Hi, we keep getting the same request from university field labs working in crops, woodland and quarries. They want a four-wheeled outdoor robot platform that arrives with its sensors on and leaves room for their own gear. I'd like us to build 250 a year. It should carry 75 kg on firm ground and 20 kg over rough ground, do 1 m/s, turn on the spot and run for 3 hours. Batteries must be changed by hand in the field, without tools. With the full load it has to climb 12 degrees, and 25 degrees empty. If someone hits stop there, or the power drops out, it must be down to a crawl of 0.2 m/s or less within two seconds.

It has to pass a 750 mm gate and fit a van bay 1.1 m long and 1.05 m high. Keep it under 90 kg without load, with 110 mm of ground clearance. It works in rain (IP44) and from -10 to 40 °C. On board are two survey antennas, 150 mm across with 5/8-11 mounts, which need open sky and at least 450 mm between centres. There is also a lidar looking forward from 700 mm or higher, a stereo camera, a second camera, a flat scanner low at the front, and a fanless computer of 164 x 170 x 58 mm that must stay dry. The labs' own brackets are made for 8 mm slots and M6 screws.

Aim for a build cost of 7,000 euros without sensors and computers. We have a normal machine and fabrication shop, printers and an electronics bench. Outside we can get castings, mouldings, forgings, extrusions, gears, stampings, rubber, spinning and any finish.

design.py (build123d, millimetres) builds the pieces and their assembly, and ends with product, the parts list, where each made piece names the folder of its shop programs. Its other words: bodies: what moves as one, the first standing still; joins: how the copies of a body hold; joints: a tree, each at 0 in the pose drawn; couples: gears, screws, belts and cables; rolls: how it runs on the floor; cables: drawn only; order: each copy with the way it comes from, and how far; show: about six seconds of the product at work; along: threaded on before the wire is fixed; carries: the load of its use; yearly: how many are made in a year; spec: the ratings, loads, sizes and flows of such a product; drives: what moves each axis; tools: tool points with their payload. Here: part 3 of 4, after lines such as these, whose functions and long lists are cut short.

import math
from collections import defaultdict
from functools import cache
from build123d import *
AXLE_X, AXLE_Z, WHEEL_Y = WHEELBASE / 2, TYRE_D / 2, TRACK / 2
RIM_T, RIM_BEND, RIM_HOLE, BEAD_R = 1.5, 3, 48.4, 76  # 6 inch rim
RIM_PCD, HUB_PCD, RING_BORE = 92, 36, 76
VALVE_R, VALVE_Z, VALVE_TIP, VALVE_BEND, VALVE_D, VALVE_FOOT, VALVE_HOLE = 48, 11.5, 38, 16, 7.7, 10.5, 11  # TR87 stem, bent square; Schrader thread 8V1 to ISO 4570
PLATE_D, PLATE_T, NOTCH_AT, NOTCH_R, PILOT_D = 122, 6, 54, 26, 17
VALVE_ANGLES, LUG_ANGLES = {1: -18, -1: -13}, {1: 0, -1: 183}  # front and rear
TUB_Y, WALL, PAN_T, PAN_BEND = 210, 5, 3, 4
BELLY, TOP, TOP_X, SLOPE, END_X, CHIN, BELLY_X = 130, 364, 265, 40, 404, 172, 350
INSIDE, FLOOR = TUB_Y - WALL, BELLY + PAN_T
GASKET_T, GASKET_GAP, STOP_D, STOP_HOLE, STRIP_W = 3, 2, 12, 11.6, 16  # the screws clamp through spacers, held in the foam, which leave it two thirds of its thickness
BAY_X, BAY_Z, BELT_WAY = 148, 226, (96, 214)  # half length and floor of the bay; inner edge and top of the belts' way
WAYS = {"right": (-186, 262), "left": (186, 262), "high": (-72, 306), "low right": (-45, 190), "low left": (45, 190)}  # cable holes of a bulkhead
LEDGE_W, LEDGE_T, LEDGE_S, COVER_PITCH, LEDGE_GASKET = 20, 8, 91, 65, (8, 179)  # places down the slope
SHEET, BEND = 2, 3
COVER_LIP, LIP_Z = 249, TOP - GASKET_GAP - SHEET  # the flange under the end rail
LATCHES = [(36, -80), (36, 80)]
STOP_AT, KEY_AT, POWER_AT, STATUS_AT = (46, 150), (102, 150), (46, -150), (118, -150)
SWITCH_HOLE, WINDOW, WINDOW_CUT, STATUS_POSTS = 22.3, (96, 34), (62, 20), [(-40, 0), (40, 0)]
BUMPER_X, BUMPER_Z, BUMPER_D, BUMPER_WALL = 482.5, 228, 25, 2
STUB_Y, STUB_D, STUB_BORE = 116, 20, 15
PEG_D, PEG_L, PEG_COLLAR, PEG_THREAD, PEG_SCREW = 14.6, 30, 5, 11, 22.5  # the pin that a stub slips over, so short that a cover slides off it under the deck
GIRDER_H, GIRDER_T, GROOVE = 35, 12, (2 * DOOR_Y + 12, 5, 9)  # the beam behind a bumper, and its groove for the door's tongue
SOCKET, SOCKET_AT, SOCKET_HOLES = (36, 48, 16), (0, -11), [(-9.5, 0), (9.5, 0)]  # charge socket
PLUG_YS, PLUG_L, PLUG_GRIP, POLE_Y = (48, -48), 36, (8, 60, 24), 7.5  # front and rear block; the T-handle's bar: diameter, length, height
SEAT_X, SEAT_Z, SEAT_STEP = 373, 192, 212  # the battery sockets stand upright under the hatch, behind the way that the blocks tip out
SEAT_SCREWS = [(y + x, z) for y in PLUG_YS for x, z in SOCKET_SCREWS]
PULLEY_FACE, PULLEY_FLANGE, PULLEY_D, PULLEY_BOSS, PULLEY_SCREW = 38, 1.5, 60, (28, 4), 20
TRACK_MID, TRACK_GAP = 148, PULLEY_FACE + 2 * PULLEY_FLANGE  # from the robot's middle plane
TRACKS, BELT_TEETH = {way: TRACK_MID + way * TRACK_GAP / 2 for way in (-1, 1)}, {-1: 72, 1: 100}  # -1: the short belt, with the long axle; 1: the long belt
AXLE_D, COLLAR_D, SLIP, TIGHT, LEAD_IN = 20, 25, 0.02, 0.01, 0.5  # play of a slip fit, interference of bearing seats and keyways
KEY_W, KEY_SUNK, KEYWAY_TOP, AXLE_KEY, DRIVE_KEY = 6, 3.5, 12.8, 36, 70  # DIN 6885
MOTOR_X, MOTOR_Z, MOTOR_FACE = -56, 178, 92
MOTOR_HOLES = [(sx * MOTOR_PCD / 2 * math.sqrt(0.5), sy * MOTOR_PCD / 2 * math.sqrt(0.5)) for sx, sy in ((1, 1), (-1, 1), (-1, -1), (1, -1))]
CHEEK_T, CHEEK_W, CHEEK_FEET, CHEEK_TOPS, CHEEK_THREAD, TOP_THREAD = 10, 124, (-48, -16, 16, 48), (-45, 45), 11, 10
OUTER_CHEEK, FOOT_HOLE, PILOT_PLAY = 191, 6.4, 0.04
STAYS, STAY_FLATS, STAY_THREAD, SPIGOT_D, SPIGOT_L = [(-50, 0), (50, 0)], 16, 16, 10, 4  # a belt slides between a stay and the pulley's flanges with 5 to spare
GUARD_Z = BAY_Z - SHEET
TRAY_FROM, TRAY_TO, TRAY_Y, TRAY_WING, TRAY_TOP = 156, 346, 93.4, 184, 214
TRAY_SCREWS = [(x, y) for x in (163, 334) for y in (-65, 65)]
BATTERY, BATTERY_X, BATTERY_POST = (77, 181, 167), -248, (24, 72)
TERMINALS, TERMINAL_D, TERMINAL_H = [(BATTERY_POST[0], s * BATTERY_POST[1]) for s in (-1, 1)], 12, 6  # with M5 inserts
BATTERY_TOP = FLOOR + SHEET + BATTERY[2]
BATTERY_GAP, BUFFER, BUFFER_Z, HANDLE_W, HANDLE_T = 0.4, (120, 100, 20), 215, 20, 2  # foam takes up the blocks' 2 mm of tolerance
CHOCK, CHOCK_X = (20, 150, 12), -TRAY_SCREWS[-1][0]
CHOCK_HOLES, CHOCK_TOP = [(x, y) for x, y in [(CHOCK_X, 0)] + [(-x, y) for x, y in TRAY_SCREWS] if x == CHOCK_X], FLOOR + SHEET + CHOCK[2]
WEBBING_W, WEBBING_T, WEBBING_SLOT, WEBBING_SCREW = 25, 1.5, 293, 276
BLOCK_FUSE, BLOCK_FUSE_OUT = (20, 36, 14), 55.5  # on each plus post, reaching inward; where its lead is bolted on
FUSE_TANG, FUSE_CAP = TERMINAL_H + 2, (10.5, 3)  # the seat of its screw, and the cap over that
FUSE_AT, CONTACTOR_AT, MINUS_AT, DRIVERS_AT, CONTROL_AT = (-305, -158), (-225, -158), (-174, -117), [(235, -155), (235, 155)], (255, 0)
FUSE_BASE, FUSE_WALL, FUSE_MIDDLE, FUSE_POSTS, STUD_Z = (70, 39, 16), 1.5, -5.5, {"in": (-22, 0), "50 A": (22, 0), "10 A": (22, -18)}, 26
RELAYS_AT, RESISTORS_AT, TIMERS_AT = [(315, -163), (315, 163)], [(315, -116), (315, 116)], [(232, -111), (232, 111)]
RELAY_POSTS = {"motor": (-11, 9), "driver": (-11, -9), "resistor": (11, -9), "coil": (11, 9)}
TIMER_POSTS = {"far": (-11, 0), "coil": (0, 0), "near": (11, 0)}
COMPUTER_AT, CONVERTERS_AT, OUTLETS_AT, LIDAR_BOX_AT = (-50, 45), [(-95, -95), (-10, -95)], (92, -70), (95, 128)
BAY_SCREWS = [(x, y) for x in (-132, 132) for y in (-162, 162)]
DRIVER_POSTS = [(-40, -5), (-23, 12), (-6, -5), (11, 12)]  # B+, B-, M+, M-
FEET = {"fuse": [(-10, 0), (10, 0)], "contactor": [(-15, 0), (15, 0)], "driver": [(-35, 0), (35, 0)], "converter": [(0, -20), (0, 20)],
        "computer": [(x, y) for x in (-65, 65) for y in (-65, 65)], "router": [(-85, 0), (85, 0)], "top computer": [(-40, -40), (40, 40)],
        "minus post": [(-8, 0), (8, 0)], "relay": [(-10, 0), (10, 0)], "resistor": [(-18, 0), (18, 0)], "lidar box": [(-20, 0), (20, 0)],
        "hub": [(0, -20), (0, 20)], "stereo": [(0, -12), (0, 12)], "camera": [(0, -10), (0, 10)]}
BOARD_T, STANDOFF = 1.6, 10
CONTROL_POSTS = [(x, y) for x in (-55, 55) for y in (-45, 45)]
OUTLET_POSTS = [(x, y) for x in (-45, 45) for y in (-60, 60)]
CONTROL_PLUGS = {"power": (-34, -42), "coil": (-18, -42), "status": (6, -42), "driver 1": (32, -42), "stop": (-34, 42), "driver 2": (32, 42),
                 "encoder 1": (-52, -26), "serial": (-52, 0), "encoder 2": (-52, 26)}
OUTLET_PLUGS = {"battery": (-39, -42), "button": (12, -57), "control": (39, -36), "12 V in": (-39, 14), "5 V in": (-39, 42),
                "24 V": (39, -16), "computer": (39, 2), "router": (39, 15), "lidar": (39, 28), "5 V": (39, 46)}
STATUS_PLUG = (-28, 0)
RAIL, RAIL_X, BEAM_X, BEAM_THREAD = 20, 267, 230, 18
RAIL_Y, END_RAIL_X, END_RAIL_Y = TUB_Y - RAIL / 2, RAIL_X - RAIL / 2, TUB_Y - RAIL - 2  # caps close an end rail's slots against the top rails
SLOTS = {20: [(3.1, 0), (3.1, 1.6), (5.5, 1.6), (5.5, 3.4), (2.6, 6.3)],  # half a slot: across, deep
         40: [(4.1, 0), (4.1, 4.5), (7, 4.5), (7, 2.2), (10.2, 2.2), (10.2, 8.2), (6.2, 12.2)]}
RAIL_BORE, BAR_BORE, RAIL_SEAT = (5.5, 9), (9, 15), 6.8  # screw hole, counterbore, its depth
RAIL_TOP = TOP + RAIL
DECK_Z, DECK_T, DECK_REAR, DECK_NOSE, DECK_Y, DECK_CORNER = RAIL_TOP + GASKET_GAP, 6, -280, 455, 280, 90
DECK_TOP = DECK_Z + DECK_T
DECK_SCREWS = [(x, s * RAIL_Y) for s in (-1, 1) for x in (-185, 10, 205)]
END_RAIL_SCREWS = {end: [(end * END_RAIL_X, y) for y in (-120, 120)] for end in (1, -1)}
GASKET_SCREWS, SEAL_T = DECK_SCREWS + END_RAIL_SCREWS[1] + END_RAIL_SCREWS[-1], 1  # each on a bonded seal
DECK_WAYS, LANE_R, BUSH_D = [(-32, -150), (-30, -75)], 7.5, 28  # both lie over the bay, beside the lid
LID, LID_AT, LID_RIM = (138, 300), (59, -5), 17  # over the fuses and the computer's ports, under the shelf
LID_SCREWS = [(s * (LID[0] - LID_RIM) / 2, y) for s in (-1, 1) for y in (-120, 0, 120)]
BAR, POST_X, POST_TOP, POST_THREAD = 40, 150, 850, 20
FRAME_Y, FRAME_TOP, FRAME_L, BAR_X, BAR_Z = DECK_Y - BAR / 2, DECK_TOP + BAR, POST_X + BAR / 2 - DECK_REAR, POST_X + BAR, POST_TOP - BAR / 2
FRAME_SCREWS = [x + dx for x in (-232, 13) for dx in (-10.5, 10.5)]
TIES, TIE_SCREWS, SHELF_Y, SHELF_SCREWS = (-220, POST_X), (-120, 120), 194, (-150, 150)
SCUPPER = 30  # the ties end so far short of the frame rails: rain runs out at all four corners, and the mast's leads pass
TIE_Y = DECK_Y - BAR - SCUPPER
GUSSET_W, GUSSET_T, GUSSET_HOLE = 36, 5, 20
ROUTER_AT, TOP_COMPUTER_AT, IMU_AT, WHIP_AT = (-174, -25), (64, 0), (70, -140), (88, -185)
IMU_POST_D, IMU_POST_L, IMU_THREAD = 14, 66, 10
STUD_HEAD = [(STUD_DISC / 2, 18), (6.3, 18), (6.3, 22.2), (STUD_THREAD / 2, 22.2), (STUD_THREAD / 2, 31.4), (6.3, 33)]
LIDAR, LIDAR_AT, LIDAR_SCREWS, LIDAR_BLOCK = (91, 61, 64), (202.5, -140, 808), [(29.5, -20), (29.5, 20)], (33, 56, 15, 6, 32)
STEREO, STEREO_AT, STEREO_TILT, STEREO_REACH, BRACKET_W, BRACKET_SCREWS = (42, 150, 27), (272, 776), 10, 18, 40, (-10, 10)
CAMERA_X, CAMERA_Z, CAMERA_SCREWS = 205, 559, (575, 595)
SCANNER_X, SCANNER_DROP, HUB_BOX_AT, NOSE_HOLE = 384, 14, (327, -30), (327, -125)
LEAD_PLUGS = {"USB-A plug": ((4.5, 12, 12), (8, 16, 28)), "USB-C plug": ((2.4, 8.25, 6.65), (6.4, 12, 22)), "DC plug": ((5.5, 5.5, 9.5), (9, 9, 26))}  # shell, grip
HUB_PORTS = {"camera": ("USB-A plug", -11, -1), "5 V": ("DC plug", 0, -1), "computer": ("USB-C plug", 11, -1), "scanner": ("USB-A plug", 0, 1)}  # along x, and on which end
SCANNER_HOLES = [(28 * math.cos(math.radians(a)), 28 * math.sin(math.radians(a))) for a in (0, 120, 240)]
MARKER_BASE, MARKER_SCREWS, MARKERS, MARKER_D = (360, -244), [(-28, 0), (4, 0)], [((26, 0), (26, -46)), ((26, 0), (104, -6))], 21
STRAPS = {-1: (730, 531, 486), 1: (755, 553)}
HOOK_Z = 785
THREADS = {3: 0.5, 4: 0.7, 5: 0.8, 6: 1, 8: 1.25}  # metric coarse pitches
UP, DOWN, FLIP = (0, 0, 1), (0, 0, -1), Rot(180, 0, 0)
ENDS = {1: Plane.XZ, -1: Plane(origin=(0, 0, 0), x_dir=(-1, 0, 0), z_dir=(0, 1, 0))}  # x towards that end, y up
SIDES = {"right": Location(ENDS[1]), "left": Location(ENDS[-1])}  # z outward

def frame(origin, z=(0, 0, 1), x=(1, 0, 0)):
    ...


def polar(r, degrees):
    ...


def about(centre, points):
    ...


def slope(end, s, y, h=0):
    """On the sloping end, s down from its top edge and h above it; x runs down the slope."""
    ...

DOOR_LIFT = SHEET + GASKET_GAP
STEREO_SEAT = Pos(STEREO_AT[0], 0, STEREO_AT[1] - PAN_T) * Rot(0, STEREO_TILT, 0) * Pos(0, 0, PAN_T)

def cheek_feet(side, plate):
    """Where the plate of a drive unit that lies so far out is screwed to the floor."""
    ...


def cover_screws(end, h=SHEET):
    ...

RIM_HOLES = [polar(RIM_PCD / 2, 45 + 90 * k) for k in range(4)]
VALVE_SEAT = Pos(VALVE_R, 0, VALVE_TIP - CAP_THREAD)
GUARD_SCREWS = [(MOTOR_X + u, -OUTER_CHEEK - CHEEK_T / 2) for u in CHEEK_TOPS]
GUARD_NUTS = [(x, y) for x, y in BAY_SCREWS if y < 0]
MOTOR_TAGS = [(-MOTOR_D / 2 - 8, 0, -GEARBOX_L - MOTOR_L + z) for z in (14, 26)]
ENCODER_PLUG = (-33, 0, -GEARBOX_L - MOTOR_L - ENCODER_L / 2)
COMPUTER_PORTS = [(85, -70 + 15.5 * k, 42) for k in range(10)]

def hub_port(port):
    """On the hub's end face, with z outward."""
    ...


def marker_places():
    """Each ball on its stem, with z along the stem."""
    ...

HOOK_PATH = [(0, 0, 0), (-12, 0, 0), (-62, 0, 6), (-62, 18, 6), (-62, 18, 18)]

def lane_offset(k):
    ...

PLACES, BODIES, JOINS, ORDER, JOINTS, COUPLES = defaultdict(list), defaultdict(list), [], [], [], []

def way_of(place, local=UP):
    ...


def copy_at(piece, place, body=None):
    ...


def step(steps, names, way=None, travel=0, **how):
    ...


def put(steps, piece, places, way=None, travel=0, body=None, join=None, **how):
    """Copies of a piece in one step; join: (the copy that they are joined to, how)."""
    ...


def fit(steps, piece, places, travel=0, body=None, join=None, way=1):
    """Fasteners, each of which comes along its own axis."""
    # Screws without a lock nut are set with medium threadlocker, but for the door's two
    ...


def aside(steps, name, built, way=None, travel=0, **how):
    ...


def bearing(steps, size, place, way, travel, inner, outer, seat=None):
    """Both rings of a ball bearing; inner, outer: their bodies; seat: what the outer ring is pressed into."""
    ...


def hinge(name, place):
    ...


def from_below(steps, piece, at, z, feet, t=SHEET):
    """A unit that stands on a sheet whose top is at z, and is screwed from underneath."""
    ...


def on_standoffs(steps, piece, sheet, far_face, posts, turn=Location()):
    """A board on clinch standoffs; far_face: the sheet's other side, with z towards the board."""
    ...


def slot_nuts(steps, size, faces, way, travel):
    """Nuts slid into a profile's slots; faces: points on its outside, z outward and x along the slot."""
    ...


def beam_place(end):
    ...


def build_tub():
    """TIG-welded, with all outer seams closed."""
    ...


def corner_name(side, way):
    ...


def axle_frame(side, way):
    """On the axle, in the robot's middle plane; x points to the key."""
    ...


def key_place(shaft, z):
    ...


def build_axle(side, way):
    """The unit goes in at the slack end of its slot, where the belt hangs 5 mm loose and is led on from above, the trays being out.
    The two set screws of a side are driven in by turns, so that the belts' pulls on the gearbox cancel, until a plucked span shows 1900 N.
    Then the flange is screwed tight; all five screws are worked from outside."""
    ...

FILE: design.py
def build_drive(side):
    """Built and aligned on the bench, belts on; it goes in and comes out whole, the belts' free ends being led through the bulkheads."""
    body, axis, out, unit = f"{side} drive", SIDES[side] * Pos(MOTOR_X, MOTOR_Z), way_of(SIDES[side]), []
    face, shaft = axis * Pos(0, 0, MOTOR_FACE), axis * Rot(0, 0, 90)
    hinge(body, axis * Pos(0, 0, TRACK_MID))
    gearmotor = step(unit, [copy_at("Gearbox", face), copy_at("Motor", face), copy_at("Encoder", face), copy_at("Output shaft", shaft * Pos(0, 0, MOTOR_FACE), body)])
    put(unit, "Motor plate", [face], out, 115)
    fit(unit, "Button screw M6x20", [face * Pos(x, y, CHEEK_T) for x, y in MOTOR_HOLES])
    put(unit, f"Key 6x6x{DRIVE_KEY}", [key_place(shaft, TRACK_MID)], UP, 10, body, (gearmotor[3], "press"))
    wheel = put(unit, "Drive pulley", [shaft * Pos(0, 0, TRACK_MID)], out, 100, body)
    fit(unit, "Set screw M5x8", [shaft * frame((AXLE_D / 2 - KEY_SUNK + KEY_W + 8, 0, TRACK_MID + PULLEY_SCREW), (1, 0, 0), UP)], 20, body)
    JOINS.append([bearing(unit, 6903, axis * Pos(0, 0, OUTER_CHEEK), out, 15, body, None), gearmotor[3], "glue"])  # retaining compound: no press force goes through the gearbox
    belts = {way: put(unit, piece, [axis * Pos(0, 0, TRACKS[way]) * Rot(0, 90 - 90 * way, 0)], in_place="threaded")  # endless: over the pulley's free end, before the stays
             for way, piece in ((-1, "Short belt"), (1, "Long belt"))}
    fit(unit, "Plate stay", [face * Pos(*p, CHEEK_T) for p in STAYS], 100)
    fit(unit, "Button screw M6x20", [face * Pos(*p) * FLIP for p in STAYS])
    put(unit, "Bearing plate", [axis * Pos(0, 0, OUTER_CHEEK)], out, 15)
    fit(unit, "Button screw M6x20", [axis * Pos(*p, OUTER_CHEEK + CHEEK_T) for p in STAYS])
    aside(ORDER, body + " unit", unit, UP, 250)
    fit(ORDER, "Sunk screw M5x12", [Pos(x, y, BELLY) * FLIP for x, y in cheek_feet(side, MOTOR_FACE)])
    fit(ORDER, "Button screw M5x12", [Pos(x, y, BELLY) * FLIP for x, y in cheek_feet(side, OUTER_CHEEK)])
    return wheel, belts


def build_running_gear():
    for side in SIDES:
        driver, belts = build_drive(side)
        for way in ENDS:
            COUPLES.append({"follows": corner_name(side, way), "between": [build_axle(side, way), driver], "drive": f"{side} drive", "belt": belts[way]})
    for side, turned in zip(SIDES, (Location(), Rot(0, 0, 180))):
        built = []
        guard = put(built, "Belt guard", [turned])
        fit(built, "Clinch nut M5", [turned * Pos(x, y, GUARD_Z) * FLIP for x, y in GUARD_NUTS], join=(guard, "press"))
        aside(ORDER, f"{side} belt guard", built, UP, 160)
        fit(ORDER, "Button screw M4x10", [turned * Pos(x, y, BAY_Z) for x, y in GUARD_SCREWS])


def plug_place(k):
    """The left socket takes the front block's plug, the right one the rear block's; their mouths face up at the hatch."""
    return frame((-SEAT_X, PLUG_YS[k], SEAT_Z), (-1, 0, 0), (0, -1, 0))


def battery_place(k):
    return Pos(BATTERY_X + (0.5 - k) * (BATTERY[0] + BATTERY_GAP), 0, FLOOR + SHEET) * Rot(0, 0, 180)


def build_trays():
    for end, piece in ((-1, "Battery tray"), (1, "Electronics tray")):
        unit, spots = [], [(end * x, y) for x, y in TRAY_SCREWS if end * x != CHOCK_X]
        hat = put(unit, piece, [Location()])
        fit(unit, "Clinch nut M5", [Pos(x, y, FLOOR + SHEET) for x, y in spots], join=(hat, "press"))
        if end < 0:
            holder = from_below(unit, "Main fuse", FUSE_AT, TRAY_TOP, "fuse")
            from_below(unit, "Contactor", CONTACTOR_AT, TRAY_TOP, "contactor")
            from_below(unit, "Minus post", MINUS_AT, TRAY_TOP, "minus post")
            put(unit, "Main fuse cover", [Pos(*FUSE_AT, TRAY_TOP)], UP, 25, join=(holder, "press"))
        else:
            for name, places, feet in (("Motor driver", DRIVERS_AT, "driver"), ("Brake relay", RELAYS_AT, "relay"), ("Shorting relay", TIMERS_AT, "relay"),
                                       ("Brake resistor", RESISTORS_AT, "resistor")):
                for at in places:
                    from_below(unit, name, at, TRAY_TOP, feet)
            on_standoffs(unit, "Control board", hat, Pos(*CONTROL_AT, FLOOR), CONTROL_POSTS)
        aside(ORDER, piece.lower(), unit, UP, 250)
        fit(ORDER, "Sunk screw M5x8", [Pos(x, y, BELLY) * FLIP for x, y in spots])
    put(ORDER, "Battery chock", [Location()], UP, 250)
    fit(ORDER, "Sunk screw M5x16", [Pos(x, y, BELLY) * FLIP for x, y in CHOCK_HOLES[1:]])


def build_batteries():
    """To change them, with no tool: open the door, pull both plugs up by their handles, open the buckle, and tip each block out, its leads and plug lying on its top."""
    for k, y in enumerate(PLUG_YS):
        seat = []
        put(seat, "Socket bracket", [Pos(0, y, 0)])
        put(seat, "Battery socket", [plug_place(k)], (1, 0, 0), 20)
        fit(seat, "Button screw M3x25", [plug_place(k) * Pos(*p, -SOCKET[2]) * FLIP for p in SOCKET_HOLES])
        fit(seat, "Lock nut M3", [plug_place(k) * Pos(*p, SHEET) for p in SOCKET_HOLES], 12)
        aside(ORDER, f"battery socket {k + 1}", seat, (1, 0, 0), 20)
    fit(ORDER, "Button screw M4x10", [beam_place(-1) * Pos(*p, -GIRDER_T - SHEET) * FLIP for p in SEAT_SCREWS])
    put(ORDER, "Battery buffer", [frame((-BAY_X - PAN_T, 0, BUFFER_Z), (-1, 0, 0), (0, 1, 0))], (-1, 0, 0), 20, join=("Bulkhead-2", "glue"))
    for k in (0, 1):
        place, pack = battery_place(k), []
        block, _ = step(pack, [copy_at("Battery", place), copy_at("Battery handle", place)])
        minus, plus = (place * Pos(x, y, BATTERY[2]) for x, y in TERMINALS)
        holder = put(pack, "Terminal fuse", [plus], UP, 15)
        fit(pack, "Button screw M5x10", [plus * Pos(0, 0, FUSE_TANG)])
        put(pack, "Terminal fuse cap", [plus * Pos(0, 0, BLOCK_FUSE[2])], UP, 8, join=(holder, "press"))
        put(pack, "Terminal boot", [minus * Rot(0, 0, 90)], UP, 15, join=(block, "press"))
        aside(ORDER, f"battery {k + 1}", pack, UP, 250)
    put(ORDER, "Battery strap", [Location()], in_place="threaded")
    for seat in (Pos(CHOCK_X, 0, CHOCK_TOP + WEBBING_T), frame((WEBBING_T - BAY_X, 0, WEBBING_SCREW), (1, 0, 0), UP)):
        fit(ORDER, "Washer M5", [seat])
        fit(ORDER, "Button screw M5x12", [seat * Pos(0, 0, 1)])


def build_bay():
    bay = []
    floor = put(bay, "Bay floor", [Pos(0, 0, BAY_Z)])
    on_standoffs(bay, "Outlet board", floor, Pos(*OUTLETS_AT, BAY_Z), OUTLET_POSTS)
    from_below(bay, "Computer", COMPUTER_AT, BAY_Z + SHEET, "computer")
    from_below(bay, "Lidar interface", LIDAR_BOX_AT, BAY_Z + SHEET, "lidar box")
    for piece, at in zip(("Converter 12 V", "Converter 5 V"), CONVERTERS_AT):
        from_below(bay, piece, at, BAY_Z + SHEET, "converter")
    aside(ORDER, "bay", bay, UP, 160)
    fit(ORDER, "Button screw M5x10", [Pos(x, y, BAY_Z + SHEET) for x, y in BAY_SCREWS])


def build_rear_panel(panel, sheet):
    out = way_of(slope(-1, 0, 0))
    fit(panel, "Clinch nut M6", [slope(-1, *at) * FLIP for at in LATCHES], join=(sheet, "press"))
    for at, front, moving, kind, behind in ((STOP_AT, "Stop button body", "Stop button head", "stop button", "Stop button"),
                                            (KEY_AT, "Key switch body", "Key switch lock", "key switch", "Key switch"),
                                            (POWER_AT, "Power button body", "Power button cap", "power button", "Power button")):
        place = slope(-1, *at, SHEET)
        step(panel, [copy_at(front, place), copy_at(moving, place, kind)], out, 45)
        put(panel, behind + " nut", [place * Pos(0, 0, -SHEET)], -out, 40)
        if kind != "power button":
            put(panel, behind + " contacts", [place], -out, 15)
        move = {"type": "hinge", "range": [-90, 0]} if kind == "key switch" else {"type": "slide", "range": [0, 5 if kind == "stop button" else 3]}
        JOINTS.append({"name": kind, "on": "frame", "moves": kind, "at": list(place.position), "axis": list(-out), **move})
    on_standoffs(panel, "Status board", sheet, slope(-1, *STATUS_AT, SHEET) * FLIP, STATUS_POSTS, Pos(0, 0, BOARD_T) * FLIP)
    put(panel, "Status window", [slope(-1, *STATUS_AT, SHEET)], out, 10, join=(sheet, "glue"))
    put(panel, "Door gasket", [slope(-1, 0, 0, SHEET)], out, 10, join=(sheet, "glue"))


def build_covers():
    """A cover comes off from outside, with the deck in place: two set screws free its bumper, six screws the cover."""
    for end, piece in ((1, "Front cover"), (-1, "Rear cover")):
        out, panel, bumper, turned = way_of(slope(end, 0, 0)), [], [], Rot(0, 0, 90 - 90 * end)
        for s in (-1, 1):
            ledge = f"Cover ledge-{len(PLACES['Cover gasket']) + 1}"
            put(ORDER, "Cover gasket", [slope(end, LEDGE_S, s * (INSIDE - LEDGE_W / 2), -GASKET_GAP)], out, 10, join=(ledge, "glue"))
        fit(ORDER, "Gasket spacer", cover_screws(end, -GASKET_GAP), 10)
        sheet = put(panel, piece, [Location()])
        put(panel, "Rail gasket", [Pos(end * (COVER_LIP + 1 + STRIP_W / 2), 0, LIP_Z + SHEET) * Rot(0, 0, 90)], UP, 10, join=(sheet, "glue"))
        if end < 0:
            build_rear_panel(panel, sheet)
        aside(ORDER, piece.lower(), panel, (end, 0, 0), END_X + PEG_L - COVER_LIP)
        fit(ORDER, "Button screw M5x12", cover_screws(end))
        tube = put(bumper, "Bumper", [turned * Pos(BUMPER_X, 0, BUMPER_Z)])
        put(bumper, "Bumper stub", [turned * Pos(END_X, s * STUB_Y, BUMPER_Z) for s in (-1, 1)], (-end, 0, 0), 20, join=(tube, "weld"))  # MIG, all round
        aside(ORDER, piece.lower().replace("cover", "bumper"), bumper, (end, 0, 0), PEG_L + 5)
        tip = BUMPER_Z + math.sqrt(STUB_BORE ** 2 - 4.8 ** 2) / 2  # its flat point bears on the stub's far wall
        fit(ORDER, "Set screw M6x16", [Pos(end * (END_X + PEG_SCREW), s * STUB_Y, tip - 16) * FLIP for s in (-1, 1)])
    for k in (0, 1):
        put(ORDER, "Battery plug", [plug_place(k)], UP, 60, join=(f"Battery socket-{k + 1}", "press"))
    fit(ORDER, "Gasket spacer", [slope(-1, *at, SHEET) for at in LATCHES], 10)
    put(ORDER, "Battery door", [Location()], (-1, 0, 0), 40)
    fit(ORDER, "Wing screw", [slope(-1, *at, DOOR_LIFT + SHEET) * Rot(0, 0, -20) for at in LATCHES], 16)


def along_y(x, y, z):
    """Start of a profile that runs towards +y."""
    return frame((x, y, z), (0, 1, 0), (-1, 0, 0))


def along_x(x, y, z):
    return frame((x, y, z), (1, 0, 0), (0, 1, 0))


def build_rails():
    for end in ENDS:
        beam = []
        put(beam, "Cross beam", [along_y(end * BEAM_X, -INSIDE, TOP - RAIL / 2)])
        for s in (-1, 1):
            slot_nuts(beam, RAIL, [frame((end * BEAM_X, s * RAIL_Y, TOP), UP, (0, 1, 0))], (0, s, 0), 15)
        aside(ORDER, f"cross beam {end:+}", beam, UP, 30)
    for side in SIDES.values():
        fit(ORDER, "Button screw M5x20", [side * Pos(end * BEAM_X, TOP - RAIL / 2, TUB_Y) for end in ENDS])
    for k, s in enumerate((-1, 1), 1):  # each is bedded in polyurethane sealant all along its side plate
        rail = put(ORDER, "Top rail", [along_x(-RAIL_X, s * RAIL_Y, TOP + RAIL / 2)], UP, 20, join=(f"Side plate-{k}", "glue"))
        slot_nuts(ORDER, RAIL, [Pos(x, y, RAIL_TOP) for x, y in DECK_SCREWS if y * s > 0], (1, 0, 0), 2 * RAIL_X)
        fit(ORDER, "Cap screw M5x18", [Pos(end * BEAM_X, s * RAIL_Y, RAIL_TOP - RAIL_SEAT) for end in ENDS], 30)
        for end in ENDS:
            fit(ORDER, "Rail cap", [frame((end * RAIL_X, s * RAIL_Y, TOP + RAIL / 2), (end, 0, 0), UP)], 10, join=(rail, "press"))


def build_wheel(side, way):
    body, shaft, out, wheel = corner_name(side, way), axle_frame(side, way), way_of(SIDES[side]), []
    middle = shaft * Rot(0, 0, -45) * Pos(0, 0, WHEEL_Y)
    rim, pivot = put(wheel, "Rim half", [middle], body=body), middle * Pos(VALVE_R + VALVE_BEND, 0, VALVE_Z + VALVE_BEND)
    tube = step(wheel, [copy_at(piece, middle, body) for piece in ("Inner tube", "Valve stem")],  # the tube is limp while its stem is hooked through the rim
                turn={"at": list(pivot.position), "axis": list(way_of(middle, (0, -1, 0))), "angle": 90}, path=[list(way_of(middle, (22, 0, 0))), list(-out * 150)])
    JOINS.append([*tube, "glue"])  # bonded as the rubber is cured
    tread = SIDES[side] * Pos(way * AXLE_X, AXLE_Z, WHEEL_Y) * Rot(0, 0, LUG_ANGLES[way]) * (FLIP if way < 0 else Location())
    tyre = put(wheel, "Tyre", [tread], -out, 120, body, (rim, "press"))  # the tube is tucked into it, and the air presses its beads on the rim
    JOINS.append([put(wheel, "Inner rim half", [middle * FLIP], -out, 70, body), tyre, "press"])
    put(wheel, "Wheel plate", [middle * Pos(0, 0, RIM_T)], out, 70, body)
    put(wheel, "Rim ring", [middle * FLIP * Pos(0, 0, RIM_T)], -out, 70, body)
    fit(wheel, "Cap screw M5x22", [middle * Pos(x, y, RIM_T + PLATE_T) for x, y in RIM_HOLES], body=body)
    fit(wheel, "Lock nut M5", [middle * FLIP * Pos(x, y, RIM_T + PLATE_T) for x, y in RIM_HOLES], 15, body)
    fit(wheel, "Valve cap", [middle * VALVE_SEAT], 10, body)
    aside(ORDER, body, wheel, out, 80)
    fit(ORDER, "Button screw M6x16", [middle * Pos(*polar(HUB_PCD / 2, 90 * k), RIM_T + PLATE_T) for k in range(4)], body=body)
    return [body, tyre]


def gusset_screws(steps, place):
    fit(steps, "Cap screw M6x16", [place * Pos(GUSSET_HOLE, 0, GUSSET_T)], 17)
    fit(steps, "Cap screw M6x16", [place * frame((GUSSET_T, 0, GUSSET_HOLE), (1, 0, 0), UP)], 17)


def front_face(x, y, z, along):
    return frame((x, y, z), (1, 0, 0), along)


def build_frame_side(top, s):
    side, y, back, front = [], s * FRAME_Y, POST_X - BAR / 2, POST_X + BAR / 2
    rail = put(side, "Frame rail", [along_x(DECK_REAR, y, DECK_TOP + BAR / 2)])
    slot_nuts(side, BAR, [Pos(x, y, DECK_TOP) * FLIP for x in FRAME_SCREWS] + [Pos(back - GUSSET_HOLE, y, FRAME_TOP)], (-1, 0, 0), FRAME_L)
    post = put(side, "Post", [Pos(POST_X, y, FRAME_TOP)], UP, 20)
    fit(side, "Cap screw M8x45", [Pos(POST_X, y, DECK_TOP + SLOTS[BAR][-1][1]) * FLIP], 65)
    nuts = [frame((back, y, z), (-1, 0, 0), UP) for z in (FRAME_TOP + GUSSET_HOLE, HOOK_Z)[:2 if s < 0 else 1]]
    nuts += [front_face(front, y, z, UP) for z in (BAR_Z - BAR / 2 - GUSSET_HOLE, *(CAMERA_SCREWS if s < 0 else ()))]
    slot_nuts(side, BAR, nuts, UP, POST_TOP - FRAME_TOP)
    for place, way in ((Pos(back, y, FRAME_TOP) * Rot(0, 0, 180), (-1, 0, 0)), (Pos(front, y, BAR_Z - BAR / 2) * FLIP, (1, 0, 0))):
        put(side, "Gusset", [place], way, 20)
    gusset_screws(side, PLACES["Gusset"][-2])
    fit(side, "Cap screw M6x16", [front_face(front + GUSSET_T, y, BAR_Z - BAR / 2 - GUSSET_HOLE, UP)], 17)
    for x, way in ((DECK_REAR, -1), (front, 1)):
        fit(side, "End cap", [frame((x, y, DECK_TOP + BAR / 2), (way, 0, 0), UP)], 15, join=(rail, "press"))
    aside(top, f"frame side {s:+}", side, UP, 20)
    under_deck(top, [(x, y) for x in FRAME_SCREWS])
    return post


def under_deck(steps, spots, washer="Large washer M6", thick=1.6):
    fit(steps, washer, [Pos(x, y, DECK_Z) * FLIP for x, y in spots])
    fit(steps, "Cap screw M6x16", [Pos(x, y, DECK_Z - thick) * FLIP for x, y in spots])


def sealed_screws(steps, screw, spots, z=DECK_TOP):
    fit(steps, "Bonded seal M5", [Pos(x, y, z) for x, y in spots])
    fit(steps, screw, [Pos(x, y, z + SEAL_T) for x, y in spots])


def build_deck():
    """It roofs the tub on a foam frame, and every screw that passes into the tub or its rails has a bonded seal."""
    top = []
    deck = put(top, "Deck", [Pos(0, 0, DECK_Z)])
    put(top, "Cable bush", [Pos(*NOSE_HOLE, DECK_TOP)], UP, 15, join=(deck, "press"))
    put(top, "Deck gasket", [Pos(0, 0, DECK_Z - GASKET_T)], DOWN, 10, join=(deck, "glue"))
    put(top, "Gasket spacer", [Pos(x, y, RAIL_TOP) for x, y in GASKET_SCREWS], DOWN, 10)
    for end in ENDS:
        rail, faces = [], [frame((x, y, RAIL_TOP), UP, (0, 1, 0)) for x, y in END_RAIL_SCREWS[end]]
        bar = put(rail, "End rail", [along_y(end * END_RAIL_X, -END_RAIL_Y, TOP + RAIL / 2)])
        slot_nuts(rail, RAIL, faces, (0, 1, 0), 2 * TUB_Y)
        for s in (-1, 1):
            fit(rail, "Rail cap", [frame((end * END_RAIL_X, s * END_RAIL_Y, TOP + RAIL / 2), (0, s, 0), UP)], 10, join=(bar, "press"))
        aside(top, f"end rail {end:+}", rail, DOWN, 20)
        sealed_screws(top, "Button screw M5x14", END_RAIL_SCREWS[end])
    posts = {s: build_frame_side(top, s) for s in (-1, 1)}
    for x in TIES:
        tie = []
        put(tie, "Frame tie", [along_y(x, -TIE_Y, DECK_TOP + BAR / 2)])
        slot_nuts(tie, BAR, [frame((x, y, DECK_TOP), DOWN, (0, 1, 0)) for y in TIE_SCREWS] + [frame((x, y, FRAME_TOP), UP, (0, 1, 0)) for y in SHELF_SCREWS], (0, 1, 0), 2 * DECK_Y)
        aside(top, f"frame tie {x:+}", tie, UP, 470)
        under_deck(top, [(x, y) for y in TIE_SCREWS], "Bonded seal M6", SEAL_T)
    put(top, "Sensor hub", [Pos(*HUB_BOX_AT, DECK_Z)], DOWN, 20)
    fit(top, "Button screw M4x12", [Pos(x, y, DECK_TOP) for x, y in about(HUB_BOX_AT, FEET["hub"])])
    put(top, "Scanner spacer", [Pos(SCANNER_X + x, y, DECK_Z - SCANNER_DROP) for x, y in SCANNER_HOLES], DOWN, 20)
    put(top, "Planar scanner", [Pos(SCANNER_X, 0, DECK_Z - SCANNER_DROP)], DOWN, 20)
    fit(top, "Button screw M4x25", [Pos(SCANNER_X + x, y, DECK_TOP) for x, y in SCANNER_HOLES])
    base = Pos(*MARKER_BASE, DECK_TOP)
    holder = put(top, "Marker holder", [base], UP, 20)
    fit(top, "Button screw M4x16", [base * Pos(*p, 4.5) for p in MARKER_SCREWS])
    fit(top, "Lock nut M4", [base * Pos(*p, -DECK_T) * FLIP for p in MARKER_SCREWS], 12)
    for place in marker_places():
        fit(top, "Marker ball", [base * place], 20, join=(holder, "glue"))
    aside(ORDER, "deck", top, UP, 60)
    sealed_screws(ORDER, "Button screw M5x14", DECK_SCREWS)
    for port, (kind, _, _) in HUB_PORTS.items():
        fit(ORDER, kind, [hub_plug(port)], 20, join=("Sensor hub-1", "press"))
    return posts


def hub_plug(port):
    return Pos(*HUB_BOX_AT, DECK_Z) * hub_port(port)


def build_lid():
    """The ten leads drop into the bay through the deck's two open holes, plugs first, and are plugged in through the lid's opening; the split seals then close round them.
    None passes a bulkhead: unplugged at the lid, they lift off with the deck."""
    seat = Pos(*LID_AT, DECK_TOP)
    for piece, at in zip(("Mast cable seal", "Shelf cable seal"), DECK_WAYS):
        put(ORDER, piece, [Pos(*at, DECK_Z)], UP, 15, join=("Deck-1", "snap"))
    put(ORDER, "Lid gasket", [seat], UP, 50, join=("Deck-1", "glue"))
    fit(ORDER, "Gasket spacer", [seat * Pos(*p) for p in LID_SCREWS], 10)
    put(ORDER, "Service lid", [seat * Pos(0, 0, GASKET_GAP)], UP, 50)
    sealed_screws(ORDER, "Button screw M5x12", about(LID_AT, LID_SCREWS), DECK_TOP + GASKET_GAP + SHEET)


def build_shelf():
    """Four screws and three plugs free it, and with it the lid."""
    unit, z = [], FRAME_TOP + SHEET
    shelf = put(unit, "Equipment shelf", [Pos(0, 0, FRAME_TOP)])
    put(unit, "Shelf grommet", [Pos(*DECK_WAYS[1], FRAME_TOP)], UP, 15, join=(shelf, "snap"))
    from_below(unit, "Router", ROUTER_AT, z, "router")
    put(unit, "Blade antenna", [Pos(ROUTER_AT[0] - 116, ROUTER_AT[1] - 58, z + 7)], (-1, 0, 0), 20)
    put(unit, "Stub antenna", [Pos(ROUTER_AT[0] - 8, ROUTER_AT[1] + 62, z + 28)], UP, 20)
    from_below(unit, "Top computer", TOP_COMPUTER_AT, z, "top computer")
    put(unit, "Sensor post", [Pos(*IMU_AT, z)], UP, 20)
    fit(unit, "Button screw M4x10", [Pos(*IMU_AT, FRAME_TOP) * FLIP])
    put(unit, "Inertial unit", [Pos(*IMU_AT, z + IMU_POST_L)], UP, 20)
    fit(unit, "Button screw M4x10", [Pos(*IMU_AT, z + IMU_POST_L + 2)])
    put(unit, "Rod antenna", [Pos(*WHIP_AT, z)], UP, 20)
    fit(unit, "Nut M6", [Pos(*WHIP_AT, FRAME_TOP) * FLIP], 12)
    aside(ORDER, "shelf", unit, UP, 40)
    fit(ORDER, "Button screw M6x12", [Pos(x, y, z) for x in TIES for y in SHELF_SCREWS])


def antenna_place(s):
    return Pos(BAR_X, s * FRAME_Y, POST_TOP + STUD_HEAD[0][1]) * Rot(0, 0, s * 116)


def build_portal(posts):
    bar, front = [], BAR_X + BAR / 2
    mounts = [y + dy for y in (LIDAR_AT[1], 0) for dy in BRACKET_SCREWS]
    put(bar, "Cross bar", [along_y(BAR_X, -DECK_Y, BAR_Z)])
    nuts = [frame((BAR_X, s * FRAME_Y, BAR_Z + way * BAR / 2), (0, 0, way), (0, 1, 0)) for s in (-1, 1) for way in (1, -1)]
    slot_nuts(bar, BAR, nuts + [front_face(front, y, BAR_Z, (0, 1, 0)) for y in mounts], (0, 1, 0), 2 * DECK_Y)
    aside(ORDER, "cross bar", bar, UP, 60)
    fit(ORDER, "Cap screw M6x16", [Pos(POST_X + BAR / 2 + GUSSET_HOLE, s * FRAME_Y, BAR_Z - BAR / 2 - GUSSET_T) * FLIP for s in (-1, 1)], 17)
    put(ORDER, "Patch antenna", [Pos(POST_X, -FRAME_Y, POST_TOP)], UP, 25)
    put(ORDER, "Antenna stud", [Pos(BAR_X, s * FRAME_Y, POST_TOP) for s in (-1, 1)], UP, 25)
    for s in (-1, 1):
        step(ORDER, [copy_at(piece, antenna_place(s)) for piece in ("Antenna base", "Antenna dome", "Antenna plug")], UP, 45)
    put(ORDER, "Lidar bracket", [Pos(*LIDAR_AT)], (1, 0, 0), 20)
    seats = [front_face(front + LIDAR_BLOCK[3], y, BAR_Z, UP) for y in mounts[:2]]
    fit(ORDER, "Washer M6", seats)
    fit(ORDER, "Cap screw M6x16", [p * Pos(0, 0, 1.6) for p in seats])
    step(ORDER, [copy_at(piece, Pos(*LIDAR_AT)) for piece in ("Lidar", "Lidar window")], DOWN, 30)
    seats = [Pos(*LIDAR_AT) * Pos(*p, LIDAR_BLOCK[2]) for p in LIDAR_SCREWS]
    fit(ORDER, "Washer M4", seats)
    fit(ORDER, "Cap screw M4x22", [p * Pos(0, 0, 0.8) for p in seats])
    put(ORDER, "Stereo bracket", [Location()], (1, 0, 0), 20)
    fit(ORDER, "Button screw M6x12", [front_face(front + PAN_T, y, BAR_Z, UP) for y in mounts[2:]])
    put(ORDER, "Stereo camera", [STEREO_SEAT], way_of(STEREO_SEAT), 20)
    fit(ORDER, "Button screw M4x10", [STEREO_SEAT * Pos(*p, -PAN_T) * FLIP for p in FEET["stereo"]])
    put(ORDER, "Camera bracket", [Pos(0, -FRAME_Y, 0)], (1, 0, 0), 20)
    fit(ORDER, "Button screw M6x12", [front_face(POST_X + BAR / 2 + PAN_T, -FRAME_Y, z, UP) for z in CAMERA_SCREWS])
    from_below(ORDER, "Mast camera", (CAMERA_X, -FRAME_Y), CAMERA_Z, "camera", PAN_T)
    root = Pos(POST_X - BAR / 2, -FRAME_Y, HOOK_Z)
    hook = put(ORDER, "Hook", [root], (-1, 0, 0), 20)
    put(ORDER, "Pouch", [root * Pos(HOOK_PATH[2]) * Pos(0, 12.5, 0)], join=(hook, "tie"), in_place="tied")  # its cord only hangs on the hook
    for s, heights in STRAPS.items():
        put(ORDER, "Cable strap", [Pos(POST_X, s * FRAME_Y, z) * Rot(0, 0, 90 + 90 * s) for z in heights], join=(posts[s], "tie"), in_place="wound")


build_tub()
build_running_gear()
build_trays()
build_batteries()
build_bay()
build_covers()
build_rails()
WHEELS = [build_wheel(side, way) for side in SIDES for way in ENDS]
POSTS = build_deck()
build_portal(POSTS)
build_lid()
build_shelf()

# ================================================================ wiring
# Rails
#   24 V   two 12.8 V 24 Ah lithium iron phosphate blocks, each with a 60 A fuse on its plus post and a keyed 50 A plug; their sockets are linked in series, and pulling either plug makes the robot dead
#          50 A slow fuse: 6 mm2 to the contactor and the drivers (2 x 31 A for seconds), and to the charge socket under the battery door
#          10 A fuse in the same covered holder: 2.5 mm2 to the outlet board, where a 2 A fuse feeds the power button
#   24 V   switched by the outlet board's relay: both converters; 2 A fuse: control board; 5 A fuse: top computer
#          After some seconds under 21.5 V a cut-out drops that relay, and with it every load, until the power button is pressed anew; 1 mA is left.
#          The control board warns the computers after ten seconds under 24 V, so that they shut down first: a block that empties before the other cuts itself off at about 10 V, with 10 + 12.8 = 22.8 V on the supply.
#   12 V   converter, 5 A fuse: computer 2.5 A, router 0.5 A, lidar 0.75 A;   5 V   converter, 5 A fuse: sensor hub
#   5 V and 3.3 V on the control board, 1 A: encoders, status lamps, logic
#   Each voltage and each converter has its own family of plugs on the outlet board.
# Loads and inputs
#   left motor <- brake relay 1 <- driver 1, right motor <- brake relay 2 <- driver 2 (each lies beside its motor's tail): two 4 mm2 leads each
#   encoders -> control board "encoder 1", "encoder 2";   drivers <- control board "driver 1", "driver 2" (PWM, direction, current)
#   coils of contactor, brake relays and shorting relays (0.4 A) <- control board "coil", fed through "stop": stop button and key switch in series, so that either cuts the drives
#   A dropped brake relay parts its motor (0.22 ohm) from the driver and closes it through 0.47 ohm: 31 A and 80 N m at full speed, and about 200 J in the resistor at most.
#   One second later the shorting relay, which needs no supply for it, bridges the resistor: 250 N m for each m/s, with the resistor cold or open.
#   power button -> outlet board "button" (relay coil);   status board <- control board "status";   computer <-> control board "serial"
#   lidar <-> lidar interface (12 V and Ethernet in one cable) <- outlet board "lidar", -> computer
#   stereo camera and three satellite antennas -> computer;   mast camera and planar scanner -> sensor hub -> computer;   sensor hub <- outlet board "5 V"
#   inertial unit and rod antenna -> top computer;   there is no holding brake and no fan
def cable(d, colour, *corners, bend=0):
    """A cable along straights between its corners, which are rounded."""
    points = [Vector(p) for p in corners]
    ways = [(b - a).normalized() for a, b in zip(points, points[1:])]
    backs = [0, *(max(d, (bend or 3.4 * d) * math.tan(math.radians(a.get_angle(b)) / 2)) for a, b in zip(ways, ways[1:])), 0]
    shares = [min(1, (b - a).length / (u + v + 1e-9)) for a, b, u, v in zip(points, points[1:], backs, backs[1:])]
    backs = [0, *(back * min(u, v) for back, u, v in zip(backs[1:], shares, shares[1:])), 0]
    through = []
    for k, way in enumerate(ways):
        for p in (points[k] + way * backs[k], points[k + 1] - way * backs[k + 1]):
            if not through or (p - Vector(through[-1][1])).length > 2:
                through.append(["frame", [round(v, 2) for v in p], [round(v, 3) for v in way]])
    return {"d": d, "finish": f"{colour} rubber", "through": through}


def lane(way, k, *xs):
    """Points in one of seven lanes through a bulkhead's grommet."""
    dy, dz = polar(LANE_R * (k > 0), 210 + 60 * k)
    return [(x, WAYS[way][0] + dy, WAYS[way][1] + dz) for x in xs]


def shaft_lane(hole, k, *zs):
    dx, dy = lane_offset(k)
    return [(DECK_WAYS[hole][0] + dx, DECK_WAYS[hole][1] + dy, z) for z in zs]


def rise(point, z):
    return [(*tuple(point)[:2], z), point]


def control(plug, z):
    """Down from height z into a plug of the control board."""
    return rise((*about(CONTROL_AT, [CONTROL_PLUGS[plug]])[0], FLOOR + STANDOFF + BOARD_T + 7), z)


def outlet(plug, z, dy=0, high=9):
    (x, y), = about(OUTLETS_AT, [OUTLET_PLUGS[plug]])
    return rise((x, y + dy, BAY_Z + STANDOFF + BOARD_T + high), z)


def driver(k, post, z):
    return rise((*about(DRIVERS_AT[k], [DRIVER_POSTS[post] if post < 4 else (38, 0)])[0], TRAY_TOP + (32 if post < 4 else 29)), z)


def relay(k, post, z):
    return rise((*about(RELAYS_AT[k], [RELAY_POSTS[post]])[0], TRAY_TOP + 36), z)


def timer(k, post, z):
    return rise((*about(TIMERS_AT[k], [TIMER_POSTS[post]])[0], TRAY_TOP + 36), z)


def fuse(post, dx, dy=0):
    """From so far beside a stud of the fuse holder, through the notch in its cover."""
    stud, way = Vector(*about(FUSE_AT, [FUSE_POSTS[post]])[0], TRAY_TOP + STUD_Z), Vector(dx, dy)
    return [stud + way, stud + way.normalized() * 4]


def pole(k, sign, z):
    """From height z into the plus (1) or minus (-1) pole of a battery's plug, or of its socket if z lies below."""
    return rise((SOCKET[2] / 2 - SEAT_X, PLUG_YS[k] - sign * POLE_Y, SEAT_Z + (SOCKET[1] / 2 + PLUG_L if z > SEAT_Z else -SOCKET[1] / 2)), z)


def hub_lead(port, out):
    """From so far out into the tail of a plug of the sensor hub."""
    tail = LEAD_PLUGS[HUB_PORTS[port][0]][1][2]
    return [(hub_plug(port) * Pos(0, 0, tail + far)).position for far in (out, 0)]


def lidar_box(k, z):
    return rise((LIDAR_BOX_AT[0] + 18 * k, LIDAR_BOX_AT[1], BAY_Z + SHEET + 28), z)


def port(k, x):
    px, py, pz = COMPUTER_PORTS[k]
    return [(x, COMPUTER_AT[1] + py, BAY_Z + SHEET + pz), (COMPUTER_AT[0] + px, COMPUTER_AT[1] + py, BAY_Z + SHEET + pz)]


def behind_panel(at, ds, dy, depth, out):
    return [slope(-1, at[0] + ds, at[1] + dy, SHEET - h).position for h in (depth, depth + out)]


def motor_point(side, point, out=0):
    return (SIDES[side] * Pos(MOTOR_X - out, MOTOR_Z, MOTOR_FACE) * Pos(point)).position


def battery_cables():
    """A block's leads leave inward and stay within 64 of the middle, 30 from the hatch's sides."""
    z, y, (front, rear) = BATTERY_TOP + BLOCK_FUSE[2] / 2, BATTERY_POST[1] - 6, (battery_place(k).position.X - BATTERY_POST[0] for k in (0, 1))
    stud, low = TRAY_TOP + STUD_Z, 148
    return [
        cable(6, "red", (front, 3.5 - BLOCK_FUSE_OUT, z), (front, 4, z), (-290, 4, z + 6), (-316, 8, z + 7), (-337, 26, 300), *pole(0, 1, 264)),
        cable(6, "black", (front, y, z - 2), (front, 11, z), (-298, 11, z + 6), (-318, 30, z + 7), (-335, 50, 298), *pole(0, -1, 263)),
        cable(6, "red", (rear - 3.5, -BLOCK_FUSE_OUT, z), (-329, -BLOCK_FUSE_OUT, z), *pole(1, 1, 262)),
        cable(6, "black", (rear, y, z - 2), (rear, 30, z), (rear, -18, z), (-332, -36, 306), *pole(1, -1, 262)),
        cable(6, "red", pole(1, -1, 0)[1], (-362, -40.5, low), (-362, 40.5, low), pole(0, 1, 0)[1]),
        cable(6, "red", pole(1, 1, 0)[1], (-362, -55.5, low), (-362, FUSE_AT[1], low), *fuse("in", -35)),
        cable(6, "black", pole(0, -1, 0)[1], (-354, 55.5, low), (-354, -112, low), (-354, -112, stud - 8), (MINUS_AT[0] - 4, MINUS_AT[1], stud - 6))]


def power_cables():
    stud, back = TRAY_TOP + STUD_Z, (*MINUS_AT, TRAY_TOP + 32)
    plus, minus = about(DRIVERS_AT[0], DRIVER_POSTS[:2])
    charge = [(beam_place(-1) * Pos(SOCKET_AT[0] + s * POLE_Y, SOCKET_AT[1] - SOCKET[1] / 2, -GIRDER_T - SOCKET[2] / 2)).position for s in (1, -1)]
    return [
        cable(6, "red", charge[0], (-391, charge[0].Y, 186), (-391, -85, 186), (-366, -122, 190), (-366, -122, stud), *fuse("50 A", 0, 36)),
        cable(6, "black", charge[1], (-389, charge[1].Y, 177), (-389, -70, 177), (-366, -102, 182), (-366, -102, stud + 6), (-215, -102, stud + 6), (back[0], back[1] + 4, stud + 2)),
        cable(6, "red", fuse("50 A", 1)[1], (CONTACTOR_AT[0] - 33, CONTACTOR_AT[1], stud)),
        cable(6, "red", (CONTACTOR_AT[0] + 33, CONTACTOR_AT[1], stud), (-183, CONTACTOR_AT[1], stud), *lane("right", 2, -158, 164), (plus[0] - 3, plus[1] - 2, stud + 3)),
        cable(6, "black", *rise(back, 270)[::-1], (-180, -179, 270), *lane("right", 3, -156, 168), (195, minus[1], stud + 8), (minus[0] - 4, minus[1], stud + 2)),
        cable(6, "red", *driver(0, 0, 285)[::-1], *driver(1, 0, 285)),
        cable(6, "black", *driver(0, 1, 285)[::-1], *driver(1, 1, 285)),
        cable(3.5, "red", *fuse("10 A", 20)[::-1], (-245, -189, 246), (-205, -189, 256), *lane("right", 1, -185, -120), (30, -140, 275), *outlet("battery", 275, -3.8, 15)),
        cable(3.5, "black", (back[0] + 3, back[1] + 3, stud), (-163, back[1] + 11, stud + 4), (-163, -90, 290), *lane("high", 3, -163, -130), (20, -110, 290), *outlet("battery", 290, 3.8, 15)),
        cable(4, "black", *behind_panel(POWER_AT, 0, 0, 37, 22), *lane("right", 4, -200, 50), *outlet("button", 278)),
        cable(4, "black", *outlet("control", 272)[::-1], (105, -150, 272), *lane("right", 1, 105, 172), (178, -100, 266), (190, -70, 225), *control("power", 200)),
        *[cable(5, "black", *rise((x + 30, cy, BAY_Z + SHEET + 34), 284)[::-1], *outlet(plug, 284)) for (x, cy), plug in zip(CONVERTERS_AT, ("12 V in", "5 V in"))],
        cable(4, "black", *outlet("computer", 270)[::-1], (110, -25, 270), *port(0, 90)),
        cable(3, "black", *outlet("lidar", 285)[::-1], *lidar_box(1, 285))]


def drive_cables():
    leads = []
    for k, colour in enumerate(("red", "black")):
        left, right = (motor_point(side, MOTOR_TAGS[k]) for side in ("left", "right"))
        over, ends = 50 + 8 * k, [relay(n, "motor", 276) if k == 0 else driver(n, 3, 276) for n in (0, 1)]
        leads += [
            cable(4.5, colour, left, (120, left.Y, left.Z), *lane("low right", 1 + 3 * k, 124, 229 + 17 * k), (229 + 17 * k, -60, 276), *ends[0]),
            cable(4.5, colour, right, (-122, right.Y, right.Z), (-122, over, 222), (105, over, 222), *lane("low left", 1 + 3 * k, 124, 229 + 17 * k), (229 + 17 * k, 60, 276), *ends[1])]
    for k, (x, y) in enumerate(RESISTORS_AT):
        z = TRAY_TOP + 9
        leads += [
            cable(4.5, "red", *driver(k, 2, 284)[::-1], *relay(k, "driver", 284)),
            cable(4.5, "red", *relay(k, "resistor", 268)[::-1], (x + 46, y, 262), (x + 46, y, z), (x + 30, y, z)),
            cable(4.5, "black", (x - 30, y, z), (x - 50, y, z), (x - 56, y, 264), *driver(k, 3, 264)),
            cable(4.5, "black", *timer(k, "near", 268)[::-1], *driver(k, 3, 268)),
            cable(4.5, "red", *timer(k, "far", 296)[::-1], *relay(k, "resistor", 296)),
            cable(3.5, "black", *timer(k, "coil", 303)[::-1], *relay(k, "coil", 303))]
    left, right = (motor_point(side, ENCODER_PLUG) for side in ("left", "right"))
    return leads + [
        cable(4, "grey", left, (132, left.Y, left.Z), *lane("low right", 2, 132, 175), *control("encoder 1", 186)),
        cable(4, "grey", right, (-134, right.Y, right.Z), (-134, 25, 185), (-100, 15, 222), (105, 15, 222), *lane("low left", 6, 125, 175), *control("encoder 2", 186)),
        *[cable(3.5, "grey", *driver(k, 4, 268)[::-1], *control(f"driver {k + 1}", 268)) for k in (0, 1)]]


def panel_cables():
    coil = (CONTACTOR_AT[0] - 10, CONTACTOR_AT[1], TRAY_TOP + 46)
    return [
        cable(2.5, "red", *behind_panel(STOP_AT, 5, 14, 46, 16), *lane("left", 0, -200, 175), (185, 80, 262), *control("stop", 215)),
        cable(2.5, "red", *behind_panel(STOP_AT, 5, -14, 46, 14), *behind_panel(KEY_AT, 0, -14, 46, 14)[::-1]),
        cable(2.5, "red", *behind_panel(KEY_AT, 0, 14, 46, 16), *lane("left", 1, -200, 172), (182, 80, 254), *control("stop", 207)),
        cable(3.5, "black", *rise(coil, 278)[::-1], (-205, -186, 278), *lane("right", 5, -180, 290), *relay(0, "coil", 272)),
        cable(3.5, "black", *relay(0, "coil", 290)[::-1], *relay(1, "coil", 290)),
        cable(3.5, "black", *relay(0, "coil", 280)[::-1], (290, -75, 280), (262, -60, 230), *control("coil", 205)),
        cable(4, "grey", *behind_panel(STATUS_AT, STATUS_PLUG[0], 0, STANDOFF + BOARD_T + 5, 27), (-260, -176, 272), *lane("right", 0, -190, 180), (200, -115, 275), (240, -80, 235), *control("status", 210)),
        cable(4, "grey", *control("serial", 250)[::-1], (190, 130, 262), *lane("left", 3, 172, 100), *port(9, 85))]


def deck_run(k, x, end):
    """From x through the scupper beside the near post, along the deck, down its seal into the bay, and over the computer to end, with a loop for the plug."""
    (dx, dy), (wx, wy) = lane_offset(k), DECK_WAYS[0]
    y, z, low = dx - TIE_Y - SCUPPER / 2, DECK_TOP + 26 + dy, 312 + dy
    drop = end[1:] if end[0][:2] == end[1][:2] else end
    return [(x, y, z), (wx + dx, y, z), *shaft_lane(0, k, z, low), (wx + dx, end[0][1], low), (*end[0][:2], low), *drop]


def post_drop(x, k, end):
    """Down the near post's inner face, and out at its foot in a loop that drips outside."""
    y = BAR / 2 + 3.3 - FRAME_Y
    loop = [(184 + (26 + 3.5 * k) * c, y + 2 + 1.5 * n, 459 + (41 + 3.5 * k) * s) for n, (c, s) in enumerate(polar(1, a) for a in range(90, -11, -20))]
    return [(x, y, 497 + k), *loop, *deck_run(k, 204 + 3.5 * k, end)]


def bush(dx, z, port):
    """From height z down through the bush in the deck's nose, and into a plug of the sensor hub."""
    tail = hub_lead(port, 0)[1]
    return [*rise((NOSE_HOLE[0] + dx, NOSE_HOLE[1], tail.Z), z), *hub_lead(port, 10)]


def sensor_cables():
    y, z, top = BAR / 2 + 3.3 - FRAME_Y, FRAME_TOP + SHEET, DECK_TOP + 4
    near, far = ((antenna_place(s) * Pos(45, 0, -18)).position for s in (-1, 1))
    slot, stereo = POST_X + BAR / 2 + 8.3, (STEREO_SEAT * Pos(-STEREO[0] / 2, -60, STEREO[2] / 2)).position
    return [
        cable(3, "black", near, (near.X, near.Y, 795), (148, near.Y + 4, 760), (134, near.Y + 4, 785), (slot, -298, BAR_Z), (slot, -226, BAR_Z), (160, -226, BAR_Z), (140, -226, 805), (137, y, 775), *post_drop(137, 4, port(6, 88))),
        cable(2.5, "black", (POST_X - 23.5, -FRAME_Y, POST_TOP + 7), (114, -FRAME_Y, POST_TOP + 6), (116, -228, 842), (143, y + 6, 832), (143, y, 770), *post_drop(143, 3, port(4, 88))),
        cable(5, "black", (LIDAR_AT[0] - LIDAR[0] / 2, LIDAR_AT[1], 785), (125, LIDAR_AT[1], 785), (125, -200, 785), (150, y, 772), *post_drop(150, 2, lidar_box(0, 300))),
        cable(4.5, "grey", *lidar_box(-1, 290)[::-1], (77, 40, 290), *port(3, 77)),
        cable(4, "black", stereo, (200, -60, 792), (140, -80, 770), (112, -150, 765), (158, y + 12, 772), (158, y, 752), *post_drop(158, 1, port(2, 88))),
        cable(3, "black", far, (far.X, far.Y, 795), (148, far.Y - 4, 760), (134, far.Y - 4, 785), (slot, 298, BAR_Z), (slot, 226, BAR_Z), (160, 226, BAR_Z), (140, 226, 805), (140, -y, 780),
              (140, -y, 505), (200, -y - 6, 505), (200, 200, top), (190, -150, top), *deck_run(0, 190, port(1, 88))),
        cable(5, "black", (182, -FRAME_Y - 30, 574), (182, -312, 566), (228, -296, 542), (240, -282, 458), (286, -240, 414), (320, -165, 414), *bush(-7, 414, "camera"), bend=40),
        cable(4, "black", (SCANNER_X, 36, 358), (SCANNER_X, 75, 358), *hub_lead("scanner", 47)),
        cable(4, "black", *bush(7, 408, "computer")[::-1], (290, -170, 418), *deck_run(5, 240, port(5, 88))),
        cable(3, "red", *bush(0, 403, "5 V")[::-1], (300, -165, top), (270, -205, top), *deck_run(6, 235, outlet("5 V", 280))),
        cable(4, "red", *outlet("24 V", 325)[::-1], *shaft_lane(1, 6, 335, 462), (20, -112, 440), (76, -112, 446), (20, -92, 484), (20, TOP_COMPUTER_AT[1] - 52.5, 484)),
        cable(3, "black", *outlet("router", 330)[::-1], *shaft_lane(1, 3, 345, 472), (-72, -110, 472), (-90, -110, z + 3), (-300, -110, z + 3), (-331, -100, 420), (-333, -92, 376),
              (-359, -84, 408), (-364, -70, 440), (-320, -60, z + 5), (ROUTER_AT[0] - 102.5, -60, z + 8)),
        cable(4.5, "grey", *port(8, 88)[::-1], (88, 99, 340), *shaft_lane(1, 1, 340, 470), (-35, 0, 470), (-45, 20, z + 14), (ROUTER_AT[0] + 102.5, 20, z + 14)),
        cable(4.5, "grey", (ROUTER_AT[0] + 102.5, 30, z + 14), (TOP_COMPUTER_AT[0] - 52.5, 30, z + 14)),
        cable(3, "black", (IMU_AT[0] + 7, IMU_AT[1], z + IMU_POST_L + 6), (50, IMU_AT[1], 529), (-20, -130, 531), (-50, -116, 455), (-10, -20, z + 22), (TOP_COMPUTER_AT[0] - 52.5, -20, z + 22), bend=45),
        cable(2.5, "black", (*WHIP_AT, z - 10), (*WHIP_AT, 407), (0, -110, 407), *shaft_lane(1, 5, 407, 454), (-10, -30, 454), (TOP_COMPUTER_AT[0] - 52.5, -30, 454))]


# ================================================================ the pieces
def made(folder, material, finish, **more):
    return {"folder": folder, "material": material, "finish": finish, **more}


def unit(name, finish, grams, material="ABS", **more):
    return {"bought": name, "material": material, "finish": finish, "grams": grams, **more}


def bright(name):
    return {"bought": name, "finish": "zinc steel"}


def thread(male, d, start, end, pitch=None):
    return {"male": male, "d": d, "pitch": pitch or THREADS[d], "from": list(start), "to": list(end)}


def feet(points, way=1, size=4, depth=9):
    return [thread(False, size, (x, y, 0), (x, y, way * depth)) for x, y in points]


def copies(piece, shape):
    return [place * shape for place in PLACES[piece]]


SHEET_ALLOY, BAR_ALLOY, PROFILE_ALLOY = "aluminium 5052-H32", "aluminium 6061-T6", "aluminium 6063-T6"
BLACK, YELLOW = "black paint", "#f0b000 paint"
TYRE_NAME = "pneumatic lug tyre 13 x 5.00-6 with inner tube, 330 x 114, 130 kg"
GEARMOTOR = "planetary gear motor 80 mm, 24 V 200 W, 79:1, 58 rpm, 33 N m, with encoder"
STOP, LOCKOUT = "mushroom stop switch for a 22 mm hole, 30 mm head, latching, 2 NC, 24 V 6 A", "lockout key switch for a 22 mm hole, 1 NO, 24 V 6 A"
POWER, ROUTER = "stainless power switch for a 22 mm hole, latching, lit, 24 V 5 A", "wireless router 12 V 6 W"
ANTENNA, LIDAR_NAME = "satellite survey antenna 150 mm, 5/8-11 mount", "solid-state lidar 12 V 9 W"
FUSES, DOUBLE_ROW = "bolt-down fuses 50 A and 10 A, 32 V, in a two-way holder with cover", "double-row ball bearing 4204-2RS, 20 x 47 x 18"
BLOCK, POST_FUSE = "lithium iron phosphate battery 12.8 V 24 Ah, 62 A peak, for two in series, 77 x 181 x 167, with carrying handle", "battery terminal fuse 60 A, 58 V, in a capped holder for an M5 post"
PIECES = {
    "Belly pan": made("belly_pan", SHEET_ALLOY, BLACK),
    "Side plate": made("side_plate", SHEET_ALLOY, BLACK),
    "Bulkhead": made("bulkhead", SHEET_ALLOY, BLACK),
    "Cover ledge": made("cover_ledge", BAR_ALLOY, BLACK),
    "Tension block": made("tension_block", BAR_ALLOY, BLACK),
    "Bumper beam": made("bumper_beam", BAR_ALLOY, BLACK),
    "Front cover": made("front_cover", SHEET_ALLOY, YELLOW),
    "Rear cover": made("rear_cover", SHEET_ALLOY, YELLOW),
    "Battery door": made("battery_door", SHEET_ALLOY, YELLOW),
    "Cover gasket": made("cover_gasket", "foam", "black foam"),
    "Rail gasket": made("rail_gasket", "foam", "black foam"),
    "Door gasket": made("door_gasket", "foam", "black foam"),
    "Lid gasket": made("lid_gasket", "foam", "black foam"),
    "Deck gasket": made("deck_gasket", "foam", "black foam"),
    "Battery buffer": made("battery_buffer", "foam", "black foam"),
    "Status window": made("status_window", "acrylic", "clear"),
    "Bumper": made("bumper", "mild steel S235", BLACK),
    "Bumper stub": made("bumper_stub", "mild steel S235", BLACK),
    "Bumper pin": made("bumper_pin", "steel C45", "zinc steel"),
    "Bearing housing": made("bearing_housing", BAR_ALLOY, "black anodised aluminium"),
    "Long bearing housing": made("long_bearing_housing", BAR_ALLOY, "black anodised aluminium"),
    "Axle": made("axle", "alloy steel 42CrMo4", "zinc steel"),
    "Long axle": made("long_axle", "alloy steel 42CrMo4", "zinc steel"),
    "Bearing spacer": made("bearing_spacer", "mild steel S235", "steel"),
    "Long bearing spacer": made("long_bearing_spacer", "mild steel S235", "steel"),
    "Rim half": made("rim_half", "steel DC01", BLACK),
    "Inner rim half": made("inner_rim_half", "steel DC01", BLACK),
    "Wheel plate": made("wheel_plate", BAR_ALLOY, BLACK),
    "Rim ring": made("rim_ring", BAR_ALLOY, BLACK),
    "Motor plate": made("motor_plate", BAR_ALLOY, "aluminium"),
    "Bearing plate": made("bearing_plate", BAR_ALLOY, "aluminium"),
    "Plate stay": made("plate_stay", "free-cutting steel 11SMnPb30", "zinc steel"),
    "Belt guard": made("belt_guard", SHEET_ALLOY, "aluminium"),
    "Battery tray": made("battery_tray", SHEET_ALLOY, "aluminium"),
    "Electronics tray": made("electronics_tray", SHEET_ALLOY, "aluminium"),
    "Socket bracket": made("socket_bracket", SHEET_ALLOY, "aluminium"),
    "Battery chock": made("battery_chock", BAR_ALLOY, "aluminium"),
